A firm rents small pick-and-place robots to packers of bottle caps, small mouldings and wrapped sweets. It needs a silicone three-finger gripper, worked by air, that handles these goods without marking them. Each robot goes to a new site every few weeks, where new operators set heights wrongly, knock the gripper about and wipe it with alcohol. Robots work indoors.

The gripper must survive being lowered too far without crushing the goods, and then return to full length, even with the wrist level and an item in its grip. It must not swing round in its mount. Whatever touches the goods wears out first, so site staff must be able to replace it by hand, without tools. Hose fittings also get broken, and the firm wants to replace them from ordinary M5 stock.

The gripper replaces suction cups on existing arms. It takes over their bracket and their single air line, which can deliver vacuum or low pressure.

| Need | Target or limit |
|---|---|
| Yearly volume | 3,000 |
| Payload | 0.1 kg, at 2 g |
| Goods | round, 16 to 20 mm across |
| Opening before the grip | at least 28 mm |
| Give when lowered too far | at least 8 mm |
| Push on the goods over the full give | at most 7 N |
| Turning in the mount | at most 3° either way |
| Length below the bracket | at most 70 mm |
| Width, fingers open | at most 45 mm |
| Mass | at most 60 g |
| Air | grip at -60 kPa, withstand -80 to +50 kPa |
| Air line | one polyurethane tube, 6 x 4 mm |
| Mount | M10 x 1 thread (ISO 261) through a 10.5 mm hole in plate 2 to 6 mm thick |

---

**1. What each finger must press with**

A 0.1 kg item at 2 g pulls with 2 N. I assume a friction of 0.5, since the goods may be oily. Three fingers must then press with 2 / (3 x 0.5) = 1.3 N each, and I want twice that. The load acts about 10 mm below the finger's root, so each finger needs about 27 N mm.

**2. One air chamber for all three fingers**

The obvious layout is three hollow fingers that curl under pressure. Two 1.5 mm walls and a 3 mm chamber make each 6 mm thick. Around a 28 mm opening that takes 40 of the 45 mm allowed, before any root clamps, and there are three roots to seal.

I choose one hollow bulb, 32 mm across, with three solid fingers standing on its floor. Vacuum draws the floor up and tips the fingers inward. Pressure domes it and spreads them. One root seals all three fingers, and a cut in a finger doesn't leak.

The fingers are 13 mm long and 3 mm thick, with 23 mm between their inner faces at rest. Geometry asks for 13° outward to open to 28 mm, and 16° inward to reach a 16 mm item.

**3. A stiff lever on a soft floor**

The floor inside a 24 mm circle does the work. A third of it is 151 mm², so -60 kPa gives 9 N, 6.4 mm from the finger's root: 58 N mm. Bending the silicone takes part of that, and most on the smallest goods. With a floor 1.5 mm thick I estimate 24 N mm at about 7° on a 20 mm item, so about 24 x 16 / 7 = 55 N mm at 16° on a 16 mm item. The 3 N mm left would give only about 0.5 N of hold.

The floor is therefore 1.2 mm thick. Its stiffness goes with the cube of the thickness, so bending takes 55 x (1.2 / 1.5)³ = 28 N mm on a 16 mm item and leaves 30, at which I rate the finger. That is 3.1 N per finger, and 4.6 N of hold against 2 N; straight-sided items touch only the tips, 13 mm down, and get 3.5 N. If stiffness fell only in step with the thickness, 14 N mm would be left, which holds about 2.1 N, but 1.6 N at the tips: the silicone would have to be softer.

- The floor is 1.2 mm thick, so that it bends easily.
- A 45° gusset on each finger's inner face joins it to the floor as one lever. It starts 4.5 mm above the tip, so a 20 mm item can enter 6 mm between vented fingers.
- The bulb's side wall is 3 mm thick against buckling under vacuum, and thins to a hinge above the fingers' roots.
- The silicone is 60 Shore A.

**4. A head that comes off by hand but not by air**

A clamp ring would hold the head well, but needs a tool. Instead, a moulded lip snaps into a groove under the flange of a plug. At +50 kPa the air pushes the head off with 0.05 x 415 mm² = 21 N, over the 23 mm spigot. The lip is 4 mm tall, so that it doesn't roll over its 1.5 mm shoulder. Lip and neck are moulded 1 mm smaller than their seats and seal by that stretch. The spigot tapers at 18° to an 18.5 mm nose, which enters the 19 mm lip. To remove a head, peel it from one side.

**5. Ten millimetres of give**

Fingers 13 mm long can't absorb 8 mm of overtravel, so the whole head slides on a sprung stem. A spring inside the M10 sleeve would save length. But between its 6.5 mm bore and the 5.8 mm corners of the stem there is under 0.4 mm a side, less than the wire. The spring therefore goes below the sleeve, around the stem.

It is 8 mm across, of 0.5 mm stainless wire, with 5.5 active coils. Its rate is 70,000 x 0.5⁴ / (8 x 7.5³ x 5.5) = 0.24 N/mm. Compressed from 27 mm to 15.5 mm it gives 2.7 N, and 5.1 N after 10 mm more. A collar on the stem then meets the sleeve's pilot. The spring is 5.5 mm long there, against about 3.75 mm with its coils closed.

With the wrist level, 1 N at the fingers loads the guide's ends with about 3 and 4 N. At a friction of 0.2 that resists with 1.4 N, and the moving parts' own weight adds about 0.2 N, so the 2.7 N preload should bring the head back.

**6. A stem that slides but doesn't turn**

A cross pin in the stem would need a 10 mm slot in the sleeve, through the thread that the nut clamps. I use a hexagon, 5 mm across flats in 5.1 mm, which allows 2° either way.

An M5 port doesn't fit in that hexagon. A hexagon of 6.4 mm would take it, but leave only 0.55 mm of sleeve at the thread relief. So the stem's top is round, 6.4 mm in a 6.5 mm bore, and leaves 1.05 mm of sleeve at the thread relief. Hexagon and round end guide at points about 17 mm apart over the whole stroke, so the play at the tips is about 0.4 mm either way.

The round end can't pass the hexagonal bore. This keeps the stem captive while a fitting is changed, and it means that the stem enters from above and the collar must be a separate piece.

**7. Air inside, no sliding seal**

The air runs through the stem, bored 2.5 mm and then 1.8 mm through its M4 foot. An O-ring 4 x 1 sits in a 5.6 mm gland in the plug, squeezed by a fifth. A polyurethane washer under the hose barb seals the port, and its rim cushions the return stop.

**8. Where the mass goes**

The plug is the largest metal piece, at 4.9 cm³. It weighs 13 g in aluminium and would weigh 42 g in brass, which would take the gripper past 60 g. The other turned pieces are nickel-plated brass, which turns and threads cleanly.

**How the pieces are made, at about 12 a working day**

- Finger head: silicone, pressed and cured in one heated mould that parts at the bulb's equator. The lip stretches by over 40% as the head is stripped off its core, so no collapsing core is needed.
- Plug: 6061-T6, turned in two chuckings, anodised. A casting would still need the gland, groove and thread cut.
- Stem: turned from round bar, drilled from both ends, hexagon milled.
- Guide sleeve and lock nut: turned from 15 mm hexagon bar, so that one spanner size fits both. The sleeve's hexagonal bore is broached.
- Stop collar: turned from round bar.
- Buffer spring: coiled, ends closed.
- Bought: M5 hose barb, washer 5 x 7.5 x 1, O-ring 4 x 1.

**Assembly and service**

1. Drop the greased stem into the sleeve from above.
2. Add the washer and screw in the barb with removable threadlocker.
3. From below, fit the collar, then the greased O-ring over a thimble that covers the thread, then the spring.
4. Screw on the plug at 0.4 N m with removable threadlocker.
5. Run the nut on over the barb. It comes off again for mounting.
6. Wet the lip with alcohol and push on the head, with one finger in line with a corner of the flange.
7. Test for leaks and cycle the fingers.

On the robot, the barb passes up through the bracket, the nut clamps the plate and the tube pushes on. There are no cables.

**Check against the brief**

| Target | Verdict |
|---|---|
| 3,000 a year | met by bar turning and one mould; 12 heads in 8 hours leave 40 minutes each, and curing takes about 10 |
| 0.1 kg at 2 g | to be tested; 4.6 N of hold estimated on 16 mm and 7 N on 20 mm, or 3.5 and 5.3 N at the tips, against 2 N |
| Opening 28 mm | to be tested; +50 kPa gives 48 N mm, which bends the 1.2 mm floor by about 48 x 16 / 28 = 27° and opens the fingers to about 34 mm; a 1.5 mm floor would bend by 14° and open them to only about 28 mm |
| Give 8 mm | met, 10 mm |
| Return with the wrist level | to be tested; 2.7 N of spring against about 1.6 N of friction from the item and the moving parts |
| Push 7 N | met when lowered slowly onto centred goods: 5.1 N of spring and 0.3 N of weight, plus slight friction; missed with an item under one finger, where guide friction of 0.2 makes it about 7.8 N, so the spring needs a lower rate at the same preload; landing shock to be tested |
| Turning 3° | to be tested; 2° in the sleeve, plus any slip of the head on the plug |
| 70 mm below the bracket | met, 61 mm |
| Width 45 mm | to be tested; 41 mm on the estimated 27° of spread, and 45 mm at about 40°; trial heads have to confirm the angle |
| 60 g | met, 44 g estimated |
| -80 to +50 kPa | to be tested, for buckling, for the lip and for the 1.2 mm floor |
| Tube, mount | met; plate of 2 to 6 mm leaves the nut fully on the thread |
| Head changed by hand | to be tested |
| M5 fittings | met; the port is M5 x 0.8 with 6 mm of thread |
| No marks on the goods | to be tested; only silicone touches them |
| Wiping with alcohol | to be tested on the polyurethane washer, which can swell; silicone and metal stand it |

Grip falls on smaller goods, because more of the air's work goes into bending silicone. On a 20 mm item bending takes 24 x (1.2 / 1.5)³ = 12 of the 58 N mm, and the 46 left give about 7 N of hold. On a 16 mm item the 30 left give 4.6 N. Both rest on my estimate of the silicone's stiffness. Trial heads have to show that the 1.2 mm floor holds 2 N on 16 mm at -60 kPa, and whether it withstands -80 to +50 kPa and opens no wider than 45 mm.

Weak spots that stay open:

- A head pushed on dry can hang on the shoulder's edge, so the lip must be wetted. The edge's 0.3 mm chamfer has to grow.
- Nothing keys the head to the plug. Its bearing is set by eye. The flange needs a peg, and the neck a notch.
- At full give only about 1 mm of the round end is still guided. Its wear has to be worked out.
- The hollow M4 foot is the weakest metal section. Tightening pulls it with about 500 N, or 96 MPa on 5.2 mm², and a level 2 N load adds 26 MPa. A hard side knock will bend it first. The foot must be thicker, to suit a knock that the firm has yet to state.

design.py (build123d, millimetres) builds the pieces and their assembly, and ends with product, the parts list, where each made piece names the folder of its shop programs. Its other words: bodies: what moves as one, the first standing still; joins: how the copies of a body hold; joints: a tree, each at 0 in the pose drawn; stops: copies that meet at the end of a range; springs: their two ends; order: each copy with the way it comes from, and how far; show: about six seconds of the product at work; stands: false if it is held, hung or bolted down; mounted: what a wall, door or bench holds; part_of: the larger machine; limbs: a latch, tab or flap that bends as part of its piece; carries: the load of its use; yearly: how many are made in a year; spec: the ratings, loads, sizes and flows of such a product; drives: what moves each axis; tools: tool points with their payload.

FILE: design.py
"""Pneumatic silicone gripper with three fingers, on a sprung, non-rotating M10 holder."""

import math

from build123d import *


# Finger head, silicone of 60 Shore A
FINGERS = 3
FINGER_LENGTH = 13
FINGER_OUTER_D = 29
FINGER_THICK = 3
FINGER_SPAN = 70  # degrees
FINGER_EDGE_R = 0.5
FINGER_ROOT_R = 0.5
GRIP_FACE = 4.5  # the straight end of a finger's inner face; work of 20 mm goes 6 deep, up to the gusset
GUSSET_SPAN = 60  # degrees; the gusset makes finger and floor one stiff lever
FRONT = -90  # bearing of the first finger
BULB_D = 32
BULB_HEIGHT = 13
BULB_EDGE_R = 2
BULB_BLEND_R = 3
SEAM_R = 0.1  # the bead that the mould's parting leaves round the bulb
NECK_D = 28
NECK_HEIGHT = 14
MOUTH_D = 28.6  # the flare that the plug gives the neck is moulded in
RIM_R = 0.4
WALL = 3  # keeps the bulb from buckling under vacuum
FLOOR = 1.2  # the diaphragm that tips the fingers; at 1.5 its bending would take nearly all the grip on work of 16 mm
FLOOR_D = 27.5  # thins the wall to a hinge above the fingers' roots
FLOOR_EDGE_R = 0.9
PAD_D = 6  # the mould's air valve seats here, and leaves its mark clear of the diaphragm
PAD_HEIGHT = 0.3
LIP_D = 19  # the lip holds the head on against the air, even on an oily seat; a worn head is peeled off from one side
LIP_HEIGHT = 4  # keeps the lip from rolling over its shoulder
LIP_LEAD = 0.8
SPREAD, SHUT = 27, 20  # degrees at +50 kPa, and under vacuum when the tips all but meet

# Plug
PLUG_D = 26.5
PLUG_FLANGE = 3
PLUG_EDGE_R = 0.5
SPIGOT_LENGTH = 12
SPIGOT_STRETCH = 1  # lip and neck seal by this stretch, and pressure seats the lip on its shoulder
SPIGOT_LAND = 1
SPIGOT_TAPER = 18  # degrees; the nose enters the lip, which climbs it without rolling in
POCKET_D = 14
POCKET_DEPTH = 4
SEAT_D = 8.4  # takes the spring's end coil and the stop collar
SEAT_DEPTH = 0.5
GLAND_D = 5.6  # radial gland for an O-ring 4 x 1
GLAND_DEPTH = 2.7  # from the top face
GLAND_MOUTH_D = 6.2  # wider than the ring
GLAND_LEAD = 0.8
SHANK_HOLE_D = 4.1  # passes the stem's plain shank
SHANK_HOLE_DEPTH = 4.5

# Stem and stop collar
STEM_AF = 5
STEM_END = 11.5  # the round end holds the port, and stays in the sleeve over the whole stroke
STEM_BORE = 2.5
STEM_BORE_DEPTH = 24
FOOT_BORE = 1.8
FOOT_THREAD, FOOT_PITCH = 4, 0.7  # M4 to ISO 261
FOOT_LENGTH = 13
FOOT_THREAD_LENGTH = 7
PORT_THREAD, PORT_PITCH = 5, 0.8  # M5 to ISO 261, for stock barbs, elbows, tees and push-in fittings
PORT_THREAD_DEPTH = 6
PORT_DRILL_DEPTH = 8.5
COLLAR_HEIGHT = 3
COLLAR_NOSE_D = 5.5  # pushes the stem seal past the gland's lead-in

# Guide sleeve and lock nut
MOUNT_THREAD, MOUNT_PITCH = 10, 1  # M10 x 1 to ISO 261
SLEEVE_LENGTH = 15
SLEEVE_GAP = 15  # from the plug to the flange, with the buffer out
PILOT_D = 6.8  # pilot and stop collar centre the spring
PILOT_HEIGHT = 2.5
HEX_AF = 15
HEX_CORNER_D = 16.6
HEX_BEVEL = 30
FLANGE_HEIGHT = 3
RELIEF_D = 8.6
RELIEF_WIDTH = 1.6  # the threading tool's run-out before the flange
GUIDE_PLAY = 0.1
GUIDE_BORE = 6.5  # guides the stem's round end
GUIDE_BORE_DEPTH = 12  # its floor keeps the stem captive while a fitting is changed
GUIDE_DRILL_D = 5.2  # the broach's pilot hole
GUIDE_MOUTH_D = 6  # leads the broach in
NUT_HEIGHT = 3.5
NUT_TURN = 30
BRACKET = 2  # room for the robot's bracket between flange and nut

# Hose barb, a stock M5 fitting for tube 6 x 4
BARB_AF = 7
BARB_CORNER_D = 7.8
BARB_HEX_HEIGHT = 2.2
BARB_LENGTH = 7
BARB_D = 4.8
BARB_NECK_D = 4
BARB_TIP_D = 3.6
BARB_STEP = 2.7
BARB_BORE = 2.5
BARB_SHANK = 5

# Spring and rings
SPRING_D = 8
SPRING_WIRE = 0.5
SPRING_COILS = 5.5
SPRING_FREE = 27  # 2.7 N of preload returns the loaded buffer with the wrist level
CORD = 1
CUSHION_D = 7.5
CUSHION_THICK = 1
CUSHION_ROOM = 0.85  # the ring's height where the barb clamps it on the stem

# Edges and hole ends
DEBURR = 0.1
EDGE = 0.2
LEAD_IN = 0.3
THREAD_CHAMFER = 0.5
DRILL_POINT = 118
COUNTERSINK = 90

FINGER_ANGLES = [FRONT + i * 360 / FINGERS for i in range(FINGERS)]
FINGER_MID_R = (FINGER_OUTER_D - FINGER_THICK) / 2
FLOOR_Z = FINGER_LENGTH + FLOOR
PAD_Z = FLOOR_Z + PAD_HEIGHT
EQUATOR_Z = FINGER_LENGTH + BULB_HEIGHT / 2
NECK_Z = FINGER_LENGTH + BULB_HEIGHT
HEAD_HEIGHT = NECK_Z + NECK_HEIGHT
NECK_BORE = NECK_D - 2 * WALL
SPIGOT_D = NECK_BORE + SPIGOT_STRETCH
GROOVE_D = LIP_D + SPIGOT_STRETCH
SPIGOT_LEAD = SPIGOT_LENGTH - LIP_HEIGHT - SPIGOT_LAND
SPIGOT_NOSE_D = SPIGOT_D - 2 * SPIGOT_LEAD * math.tan(math.radians(SPIGOT_TAPER))
PLUG_LENGTH = PLUG_FLANGE + SPIGOT_LENGTH
BARB_HEIGHT = BARB_HEX_HEIGHT + BARB_LENGTH
BARB_CRESTS = (BARB_HEIGHT - BARB_STEP, BARB_HEIGHT - 2 * BARB_STEP)
MOUNT_CHAMFER = (MOUNT_THREAD - RELIEF_D) / 2
GUIDE_AF = STEM_AF + GUIDE_PLAY
STEM_END_D = GUIDE_BORE - GUIDE_PLAY
SPRING_FITTED = SLEEVE_GAP + SEAT_DEPTH
STEM_LENGTH = SPRING_FITTED - COLLAR_HEIGHT + SLEEVE_LENGTH
STEM_HEX_LENGTH = STEM_LENGTH - STEM_END
STROKE = SPRING_FITTED - COLLAR_HEIGHT - PILOT_HEIGHT

# Heights above the finger tips
PLUG_Z = HEAD_HEIGHT + PLUG_FLANGE
SEAT_Z = PLUG_Z - SEAT_DEPTH
STEM_Z = SEAT_Z + COLLAR_HEIGHT
SLEEVE_Z = PLUG_Z + SLEEVE_GAP
NUT_Z = SLEEVE_Z + FLANGE_HEIGHT + BRACKET
CUSHION_Z = STEM_Z + STEM_LENGTH
BARB_Z = CUSHION_Z + CUSHION_ROOM
TOP_Z = BARB_Z + BARB_HEIGHT


def corners(sketch, *points):
    """The sketch's vertices at the given points."""
    return [sketch.vertices().sort_by_distance(point)[0] for point in points]


def across_corners(across_flats):
    return across_flats / math.cos(math.radians(30))


def hex_bevel(across_flats, corner_d):
    """Radius of a hexagon's round end face, and the height of the bevel from there to its corners."""
    face_r = across_flats / 2 - EDGE
    return face_r, (corner_d / 2 - face_r) * math.tan(math.radians(HEX_BEVEL))


def hex_outline(across_flats, corner_d, height):
    """Turned outline (r, z) of a hexagon that is bevelled on both sides, from z = 0 up."""
    face_r, bevel = hex_bevel(across_flats, corner_d)
    return [(face_r, 0), (corner_d / 2, bevel), (corner_d / 2, height - bevel), (face_r, height)]


def drill_point(d):
    return d / 2 / math.tan(math.radians(DRILL_POINT / 2))


def drilled_hole(d, depth):
    """A blind hole from z = 0 down, which ends in the drill's point."""
    with BuildPart() as hole:
        with BuildSketch(Plane.XZ):
            Polygon((0, 0), (0, -depth - drill_point(d)), (d / 2, -depth), (d / 2, 0), align=None)
        revolve(axis=Axis.Z)
    return hole.part


def gusset():
    """The wedge on +X that rises at 45 degrees from a finger's inner face into the floor."""
    foot_z = GRIP_FACE - FINGER_THICK / 2
    with BuildPart() as wedge:
        with BuildSketch(Plane.XZ.rotated((0, 0, -GUSSET_SPAN / 2))):
            Polygon((FINGER_MID_R, foot_z), (FINGER_MID_R, FLOOR_Z), (FINGER_MID_R - FLOOR_Z + foot_z, FLOOR_Z), align=None)
        revolve(axis=Axis.Z, revolution_arc=GUSSET_SPAN)
        fillet(wedge.edges().filter_by(GeomType.LINE).sort_by(SortBy.LENGTH)[-2:], FINGER_EDGE_R)
    return wedge.part


def finger():
    """One finger on +X: a sector of a ring that reaches up into the bulb's wall, with its gusset."""
    wedge = gusset()
    with BuildPart() as sector:
        with BuildSketch(Plane.XZ.rotated((0, 0, -FINGER_SPAN / 2))):
            with Locations((FINGER_MID_R, 0)):
                Rectangle(FINGER_THICK, FLOOR_Z, align=(Align.CENTER, Align.MIN))
        revolve(axis=Axis.Z, revolution_arc=FINGER_SPAN)
        fillet(sector.edges().filter_by_position(Axis.Z, -1, FINGER_LENGTH), FINGER_EDGE_R)
        add(wedge)
    return sector.part


def chamber():
    """The air room in the head, with the lip at its mouth."""
    floor_edge = (FLOOR_D / 2, FLOOR_Z)
    waist = (NECK_BORE / 2, NECK_Z - WALL / 4)
    lip_z = HEAD_HEIGHT - LIP_HEIGHT
    with BuildPart() as room:
        with BuildSketch(Plane.XZ) as section:
            with BuildLine():
                ThreePointArc(floor_edge, (BULB_D / 2 - WALL, EQUATOR_Z), waist)
                Polyline(
                    waist, (NECK_BORE / 2, lip_z), (LIP_D / 2, lip_z),
                    (LIP_D / 2, HEAD_HEIGHT - LIP_LEAD), (LIP_D / 2 + LIP_LEAD, HEAD_HEIGHT),
                    (0, HEAD_HEIGHT), (0, PAD_Z), (PAD_D / 2, PAD_Z), (PAD_D / 2 + 3 * PAD_HEIGHT, FLOOR_Z), floor_edge,
                )
            make_face()
            fillet(corners(section, floor_edge), FLOOR_EDGE_R)
            fillet(corners(section, waist), BULB_BLEND_R + WALL)
            fillet(corners(section, (NECK_BORE / 2, lip_z), (LIP_D / 2, lip_z)), RIM_R)
        revolve(axis=Axis.Z)
    return room.part


def bulb_with_fingers():
    """The head's outside, as one full solid."""
    floor_edge, waist, rim = (NECK_D / 2, FINGER_LENGTH), (NECK_D / 2, NECK_Z), (MOUTH_D / 2, HEAD_HEIGHT)
    one_finger = finger()
    with BuildPart() as bulb:
        with BuildSketch(Plane.XZ) as section:
            with BuildLine():
                ThreePointArc(floor_edge, (BULB_D / 2, EQUATOR_Z), waist)
                Polyline(waist, rim, (0, HEAD_HEIGHT), (0, FINGER_LENGTH), floor_edge)
            make_face()
            fillet(corners(section, floor_edge), BULB_EDGE_R)
            fillet(corners(section, waist), BULB_BLEND_R)
            fillet(corners(section, rim), RIM_R)
            with Locations((BULB_D / 2, EQUATOR_Z)):
                Circle(SEAM_R)
        revolve(axis=Axis.Z)
        with PolarLocations(0, FINGERS, start_angle=FRONT):
            add(one_finger)
        fillet(bulb.edges(Select.NEW), FINGER_ROOT_R)
    return bulb.part


def make_finger_head():
    outside, room = bulb_with_fingers(), chamber()
    with BuildPart() as head:
        add(outside)
        add(room, mode=Mode.SUBTRACT)
    return head.part


def make_plug():
    """Origin in the top face. Everything under the flange lies inside the head."""
    groove_z, pocket_z = -PLUG_FLANGE - LIP_HEIGHT, POCKET_DEPTH - PLUG_LENGTH
    with BuildPart() as plug:
        with BuildSketch(Plane.XZ) as section:
            with BuildLine():
                Polyline(
                    (0, pocket_z), (POCKET_D / 2, pocket_z), (POCKET_D / 2, -PLUG_LENGTH),
                    (SPIGOT_NOSE_D / 2, -PLUG_LENGTH), (SPIGOT_D / 2, SPIGOT_LEAD - PLUG_LENGTH), (SPIGOT_D / 2, groove_z),
                    (GROOVE_D / 2, groove_z), (GROOVE_D / 2, -PLUG_FLANGE),
                    (PLUG_D / 2, -PLUG_FLANGE), (PLUG_D / 2, 0), (0, 0), close=True,
                )
            make_face()
            fillet(corners(section, (PLUG_D / 2, 0)), PLUG_EDGE_R)
            chamfer(corners(section, (SPIGOT_D / 2, groove_z)), LEAD_IN)
            chamfer(corners(section, (PLUG_D / 2, -PLUG_FLANGE), (POCKET_D / 2, -PLUG_LENGTH)), EDGE)
        revolve(axis=Axis.Z)
        CounterBoreHole(FOOT_THREAD / 2, SHANK_HOLE_D / 2, SHANK_HOLE_DEPTH)
        Hole(SEAT_D / 2, SEAT_DEPTH)
        Hole(GLAND_D / 2, GLAND_DEPTH)
        with Locations((0, 0, -SEAT_DEPTH)):
            Cone(GLAND_D / 2, GLAND_MOUTH_D / 2, GLAND_LEAD, align=(Align.CENTER, Align.CENTER, Align.MAX), mode=Mode.SUBTRACT)
    return plug.part


def make_stem():
    """Origin in the shoulder that bears on the stop collar."""
    port_hole, air_way = drilled_hole(PORT_THREAD - PORT_PITCH, PORT_DRILL_DEPTH), drilled_hole(STEM_BORE, STEM_BORE_DEPTH)
    with BuildPart() as stem:
        with BuildSketch(Plane.XY.offset(STEM_HEX_LENGTH)):
            Circle(STEM_END_D / 2)
        extrude(amount=STEM_END)
        chamfer(stem.edges().sort_by(Axis.Z)[-1], DEBURR)
        chamfer(stem.edges().sort_by(Axis.Z)[0], LEAD_IN)
        with BuildSketch():
            RegularPolygon(STEM_AF / 2, 6, major_radius=False)
        extrude(amount=STEM_HEX_LENGTH)
        with BuildSketch():
            Circle(FOOT_THREAD / 2)
        extrude(amount=-FOOT_LENGTH)
        chamfer(stem.edges().sort_by(Axis.Z)[0], THREAD_CHAMFER)
        with Locations((0, 0, STEM_LENGTH)):
            add(port_hole, mode=Mode.SUBTRACT)
            add(air_way, mode=Mode.SUBTRACT)
            CounterSinkHole(PORT_THREAD / 2, PORT_THREAD / 2 + DEBURR, PORT_THREAD_DEPTH, COUNTERSINK)
            Hole(FOOT_BORE / 2)
    return stem.part


def make_stop_collar():
    """Origin in the face that bears on the plug."""
    with BuildPart() as collar:
        with BuildSketch():
            Circle(PILOT_D / 2)
        extrude(amount=COLLAR_HEIGHT)
        chamfer(collar.edges().sort_by(Axis.Z)[-1], DEBURR)
        with BuildSketch():
            Circle(COLLAR_NOSE_D / 2)
        extrude(amount=-GLAND_LEAD)
        with Locations((0, 0, COLLAR_HEIGHT)):
            CounterSinkHole(SHANK_HOLE_D / 2, SHANK_HOLE_D / 2 + EDGE, counter_sink_angle=COUNTERSINK)
    return collar.part


def make_guide_sleeve():
    """Origin in the flange's underside, where the spring bears."""
    thread_r, relief_r, thread_z = MOUNT_THREAD / 2, RELIEF_D / 2, FLANGE_HEIGHT + RELIEF_WIDTH
    counterbore = drilled_hole(GUIDE_BORE, GUIDE_BORE_DEPTH)
    with BuildPart() as sleeve:
        with BuildSketch(Plane.XZ) as section:
            with BuildLine():
                Polyline(
                    (0, -PILOT_HEIGHT), (PILOT_D / 2, -PILOT_HEIGHT), (PILOT_D / 2, 0),
                    *hex_outline(HEX_AF, HEX_CORNER_D, FLANGE_HEIGHT),
                    (relief_r, FLANGE_HEIGHT), (relief_r, thread_z - MOUNT_CHAMFER), (thread_r, thread_z),
                    (thread_r, SLEEVE_LENGTH), (0, SLEEVE_LENGTH), close=True,
                )
            make_face()
            chamfer(corners(section, (thread_r, SLEEVE_LENGTH)), MOUNT_CHAMFER)
            chamfer(corners(section, (PILOT_D / 2, -PILOT_HEIGHT)), DEBURR)
        revolve(axis=Axis.Z)
        with BuildSketch():
            RegularPolygon(HEX_AF / 2, 6, major_radius=False)
            RegularPolygon(GUIDE_AF / 2, 6, major_radius=False, mode=Mode.SUBTRACT)
        extrude(amount=SLEEVE_LENGTH, both=True, mode=Mode.INTERSECT)
        with Locations(-Plane.XY.offset(-PILOT_HEIGHT)):
            CounterSinkHole(GUIDE_DRILL_D / 2, GUIDE_MOUTH_D / 2, counter_sink_angle=COUNTERSINK)
        with Locations((0, 0, SLEEVE_LENGTH)):
            add(counterbore, mode=Mode.SUBTRACT)
        chamfer(sleeve.faces().sort_by(Axis.Z)[-1].inner_wires()[0].edges(), DEBURR)
    return sleeve.part


def make_lock_nut():
    with BuildPart() as nut:
        with BuildSketch(Plane.XZ):
            Polygon((0, 0), *hex_outline(HEX_AF, HEX_CORNER_D, NUT_HEIGHT), (0, NUT_HEIGHT), align=None)
        revolve(axis=Axis.Z)
        with BuildSketch():
            RegularPolygon(HEX_AF / 2, 6, major_radius=False)
        extrude(amount=NUT_HEIGHT, mode=Mode.INTERSECT)
        with Locations(Plane.XY.offset(NUT_HEIGHT), -Plane.XY):
            CounterSinkHole(MOUNT_THREAD / 2, MOUNT_THREAD / 2 + LEAD_IN, counter_sink_angle=COUNTERSINK)
    return nut.part


def make_hose_barb():
    """Origin in the hexagon's underside, which is flat out to its corners and backs the cushion ring."""
    thread_r, neck_r = PORT_THREAD / 2, BARB_NECK_D / 2
    upper_crest, lower_crest = BARB_CRESTS
    with BuildPart() as barb:
        with BuildSketch(Plane.XZ) as section:
            with BuildLine():
                Polyline(
                    (0, -BARB_SHANK), (thread_r, -BARB_SHANK), (thread_r, 0), (BARB_CORNER_D / 2, 0),
                    *hex_outline(BARB_AF, BARB_CORNER_D, BARB_HEX_HEIGHT)[2:],
                    (neck_r, BARB_HEX_HEIGHT), (neck_r, lower_crest), (BARB_D / 2, lower_crest),
                    (neck_r, upper_crest), (BARB_D / 2, upper_crest),
                    (BARB_TIP_D / 2, BARB_HEIGHT), (0, BARB_HEIGHT), close=True,
                )
            make_face()
            chamfer(corners(section, (thread_r, -BARB_SHANK)), THREAD_CHAMFER)
        revolve(axis=Axis.Z)
        with BuildSketch():
            RegularPolygon(BARB_AF / 2, 6, major_radius=False)
        extrude(amount=BARB_HEIGHT, both=True, mode=Mode.INTERSECT)
        Hole(BARB_BORE / 2)
    return barb.part


def make_buffer_spring():
    with BuildPart() as spring:
        with BuildSketch():
            Circle(SPRING_D / 2)
            Circle(SPRING_D / 2 - SPRING_WIRE, mode=Mode.SUBTRACT)
        extrude(amount=SPRING_FITTED)
    return spring.part


def make_cushion_ring():
    """Polyurethane of 90 Shore A. Its clamped inner part seals the port; its rim lands on the sleeve."""
    with BuildPart() as ring:
        with BuildSketch():
            Circle(CUSHION_D / 2)
            Circle(PORT_THREAD / 2, mode=Mode.SUBTRACT)
        extrude(amount=CUSHION_THICK)
    return ring.part


def make_stem_seal():
    with BuildPart() as ring:
        Torus((FOOT_THREAD + CORD) / 2, CORD / 2)
    return ring.part


def finger_limb(number, angle):
    """A finger tips about a tangent through the middle of its root, and its gusset rides on the floor; positive is inward."""
    box, reach = finger().rotate(Axis.Z, angle).bounding_box(), 2 * FINGER_ROOT_R
    middle = Vector(FINGER_MID_R, 0, 0).rotate(Axis.Z, angle)
    return {
        "name": f"finger {number}", "of": "Finger head-1",
        "box": [[box.min.X - reach, box.min.Y - reach, -reach], [box.max.X + reach, box.max.Y + reach, FINGER_LENGTH - DEBURR]],
        "at": [middle.X, middle.Y, FINGER_LENGTH], "axis": list(Vector(0, 1, 0).rotate(Axis.Z, angle)), "range": [-SPREAD, SHUT],
    }


if __name__ == "__main__":
    assembly = Compound(children=[
        Location((0, 0, SLEEVE_Z), FRONT) * make_guide_sleeve(),  # Guide sleeve-1
        Location((0, 0, NUT_Z), FRONT + NUT_TURN) * make_lock_nut(),  # Lock nut-1
        Location((0, 0, STEM_Z), FRONT) * make_stem(),  # Stem-1
        Location((0, 0, BARB_Z), FRONT) * make_hose_barb(),  # Hose barb-1
        Location((0, 0, CUSHION_Z)) * make_cushion_ring(),  # Cushion ring-1
        Location((0, 0, SEAT_Z)) * make_buffer_spring(),  # Buffer spring-1
        Location((0, 0, SEAT_Z)) * make_stop_collar(),  # Stop collar-1
        Location((0, 0, PLUG_Z - GLAND_DEPTH + CORD / 2)) * make_stem_seal(),  # Stem seal-1
        Location((0, 0, PLUG_Z)) * make_plug(),  # Plug-1
        Location((0, 0, 0)) * make_finger_head(),  # Finger head-1
    ])

limbs = [finger_limb(number, angle) for number, angle in enumerate(FINGER_ANGLES, 1)]


def all_fingers(angle):
    return {limb["name"]: angle for limb in limbs}


def thread(male, d, pitch, z0, z1):
    return {"male": male, "d": d, "pitch": pitch, "from": [0, 0, z0], "to": [0, 0, z1]}


BRASS = {"material": "brass C360", "finish": "nickel"}

product = {
    "name": "Silicone three-finger gripper on a sprung holder",
    "yearly": 3000,
    "pieces": {
        "Finger head": {"folder": "finger_head", "material": "silicone", "finish": "#64182e plastic"},  # glossy self-coloured silicone
        "Plug": {"folder": "plug", "material": "aluminium 6061-T6", "finish": "#c8b450 anodised", "threads": [
            thread(False, FOOT_THREAD, FOOT_PITCH, -SHANK_HOLE_DEPTH, POCKET_DEPTH - PLUG_LENGTH)]},
        "Stem": {"folder": "stem", **BRASS, "threads": [
            thread(True, FOOT_THREAD, FOOT_PITCH, FOOT_THREAD_LENGTH - FOOT_LENGTH, -FOOT_LENGTH),
            thread(False, PORT_THREAD, PORT_PITCH, STEM_LENGTH, STEM_LENGTH - PORT_THREAD_DEPTH)]},
        "Stop collar": {"folder": "stop_collar", **BRASS},
        "Guide sleeve": {"folder": "guide_sleeve", **BRASS, "threads": [
            thread(True, MOUNT_THREAD, MOUNT_PITCH, FLANGE_HEIGHT + RELIEF_WIDTH, SLEEVE_LENGTH)]},
        "Lock nut": {"folder": "lock_nut", **BRASS, "threads": [
            thread(False, MOUNT_THREAD, MOUNT_PITCH, 0, NUT_HEIGHT)]},
        "Hose barb": {"bought": f"barb fitting M{PORT_THREAD} for tube 6 x 4", **BRASS, "grams": 1.7, "threads": [
            thread(True, PORT_THREAD, PORT_PITCH, 0, -BARB_SHANK)]},
        "Buffer spring": {"folder": "buffer_spring", "material": "stainless steel 304", "finish": "stainless steel"},
        "Cushion ring": {"bought": f"polyurethane sealing washer {PORT_THREAD} x {CUSHION_D} x {CUSHION_THICK}", "material": "TPU", "finish": "#c8302c rubber"},
        "Stem seal": {"bought": f"ORING {FOOT_THREAD}x{CORD}", "material": "rubber NBR", "finish": "black rubber"},
    },
    "bodies": {
        "holder": ["Guide sleeve-1", "Lock nut-1"],
        "head": ["Stem-1", "Hose barb-1", "Cushion ring-1", "Stop collar-1", "Stem seal-1", "Plug-1", "Finger head-1"],
    },
    "joins": [
        ["Finger head-1", "Plug-1", "snap"],
        ["Hose barb-1", "Stem-1", "glue"],  # screwed a fifth of a turn onto its ring, with removable threadlocker
        ["Stem-1", "Plug-1", "glue"],  # screwed in at 0.4 N m with removable threadlocker
    ],
    "joints": [{"name": "buffer", "type": "slide", "on": "holder", "moves": "head", "at": [0, 0, SLEEVE_Z], "axis": [0, 0, 1], "range": [0, STROKE]}],
    "stops": [
        {"joint": "buffer", "at": 0, "between": ["Cushion ring-1", "Guide sleeve-1"]},
        {"joint": "buffer", "at": STROKE, "between": ["Stop collar-1", "Guide sleeve-1"]},
    ],
    "springs": [{"copy": "Buffer spring-1", "from": ["head", [0, 0, SEAT_Z]], "to": ["holder", [0, 0, SLEEVE_Z]]}],
    "limbs": limbs,
    # The one actuator is the air chamber: the plug is its fixed end, the head's floor its diaphragm.
    # The robot's valve feeds it through the barb; there are no electrics. Torque at each finger on work of 16 mm: rated at -60 kPa, peak at -80 kPa.
    # Rated, that is 3.1 N at the tool point; at a friction of 0.5 three fingers hold 4.6 N, 2.3 times the payload at 2 g.
    "drives": [{"joint": "finger 1", "by": ["Plug-1", "Finger head-1"], "rated": 0.03, "peak": 0.05, "speed": 300}],
    "tools": [{"on": "Finger head-1", "at": [0, 0, FINGER_LENGTH / 4], "payload_kg": 0.1}],
    "order": [
        {"put": ["Guide sleeve-1"]},
        {"put": ["Stem-1"], "from": [0, 0, 1], "travel": 45},  # greased
        {"put": ["Cushion ring-1"], "from": [0, 0, 1], "travel": 10},
        {"put": ["Hose barb-1"], "from": [0, 0, 1], "travel": 10},
        {"put": ["Stop collar-1"], "from": [0, 0, -1], "travel": 15},
        {"put": ["Stem seal-1"], "from": [0, 0, -1], "travel": 15},  # greased, and slid onto the plain shank over a thimble that covers the thread
        {"put": ["Buffer spring-1"], "from": [0, 0, -1], "travel": 35},
        {"put": ["Plug-1"], "from": [0, 0, -1], "travel": 15},  # the gland's lead-in takes the seal in the last three turns
        {"put": ["Lock nut-1"], "from": [0, 0, 1], "travel": 25},
        {"put": ["Finger head-1"], "from": [0, 0, -1], "travel": 15},  # wetted with alcohol, which dries off, and pushed on by hand until the lip snaps in
    ],
    "show": [
        {"move": all_fingers(-SPREAD), "seconds": 0.8},  # pressure spreads the fingers
        {"move": {"buffer": STROKE}, "seconds": 1},  # the arm sets them down round the work
        {"move": all_fingers(SHUT), "seconds": 1.2},  # vacuum grips
        {"move": {"buffer": 0}, "seconds": 1.2},  # the arm lifts
        {"move": all_fingers(-SPREAD), "seconds": 1},  # pressure lets go
        {"move": all_fingers(0), "seconds": 0.8},  # vented
    ],
    "stands": False,
    "mounted": ["Guide sleeve-1"],
    "part_of": "pick-and-place robot",
    "carries": [{"on": ["Finger head-1"], "newtons": 2}],  # the payload at 2 g
    "spec": {
        "grams": 44,
        "size": [BULB_D, BULB_D, TOP_Z],
        "mates": [["Guide sleeve-1", f"M{MOUNT_THREAD}x{MOUNT_PITCH}"]],
        # N mm at a finger's root: -60 kPa on a third of the floor gives 58, of which bending the silicone leaves 30 on work of 16 mm; the grip is rated at that
        "work": [{"drive": limb["name"], "by": "fluid", "out": limb["name"], "travel": SPREAD + SHUT, "newtons": 30, "rated": 58} for limb in limbs],
        "loads": [{"in": "Finger head-1", "bar": 0.5}],
        # The chamber is a dead end: the air comes and goes through the barb, from -0.8 to +0.5 bar
        "flows": [{"of": "air", "bar": 0.5, "in": [0, 0, TOP_Z - 1], "out": [0, 0, EQUATOR_Z], "bore": FOOT_BORE}],
    },
}
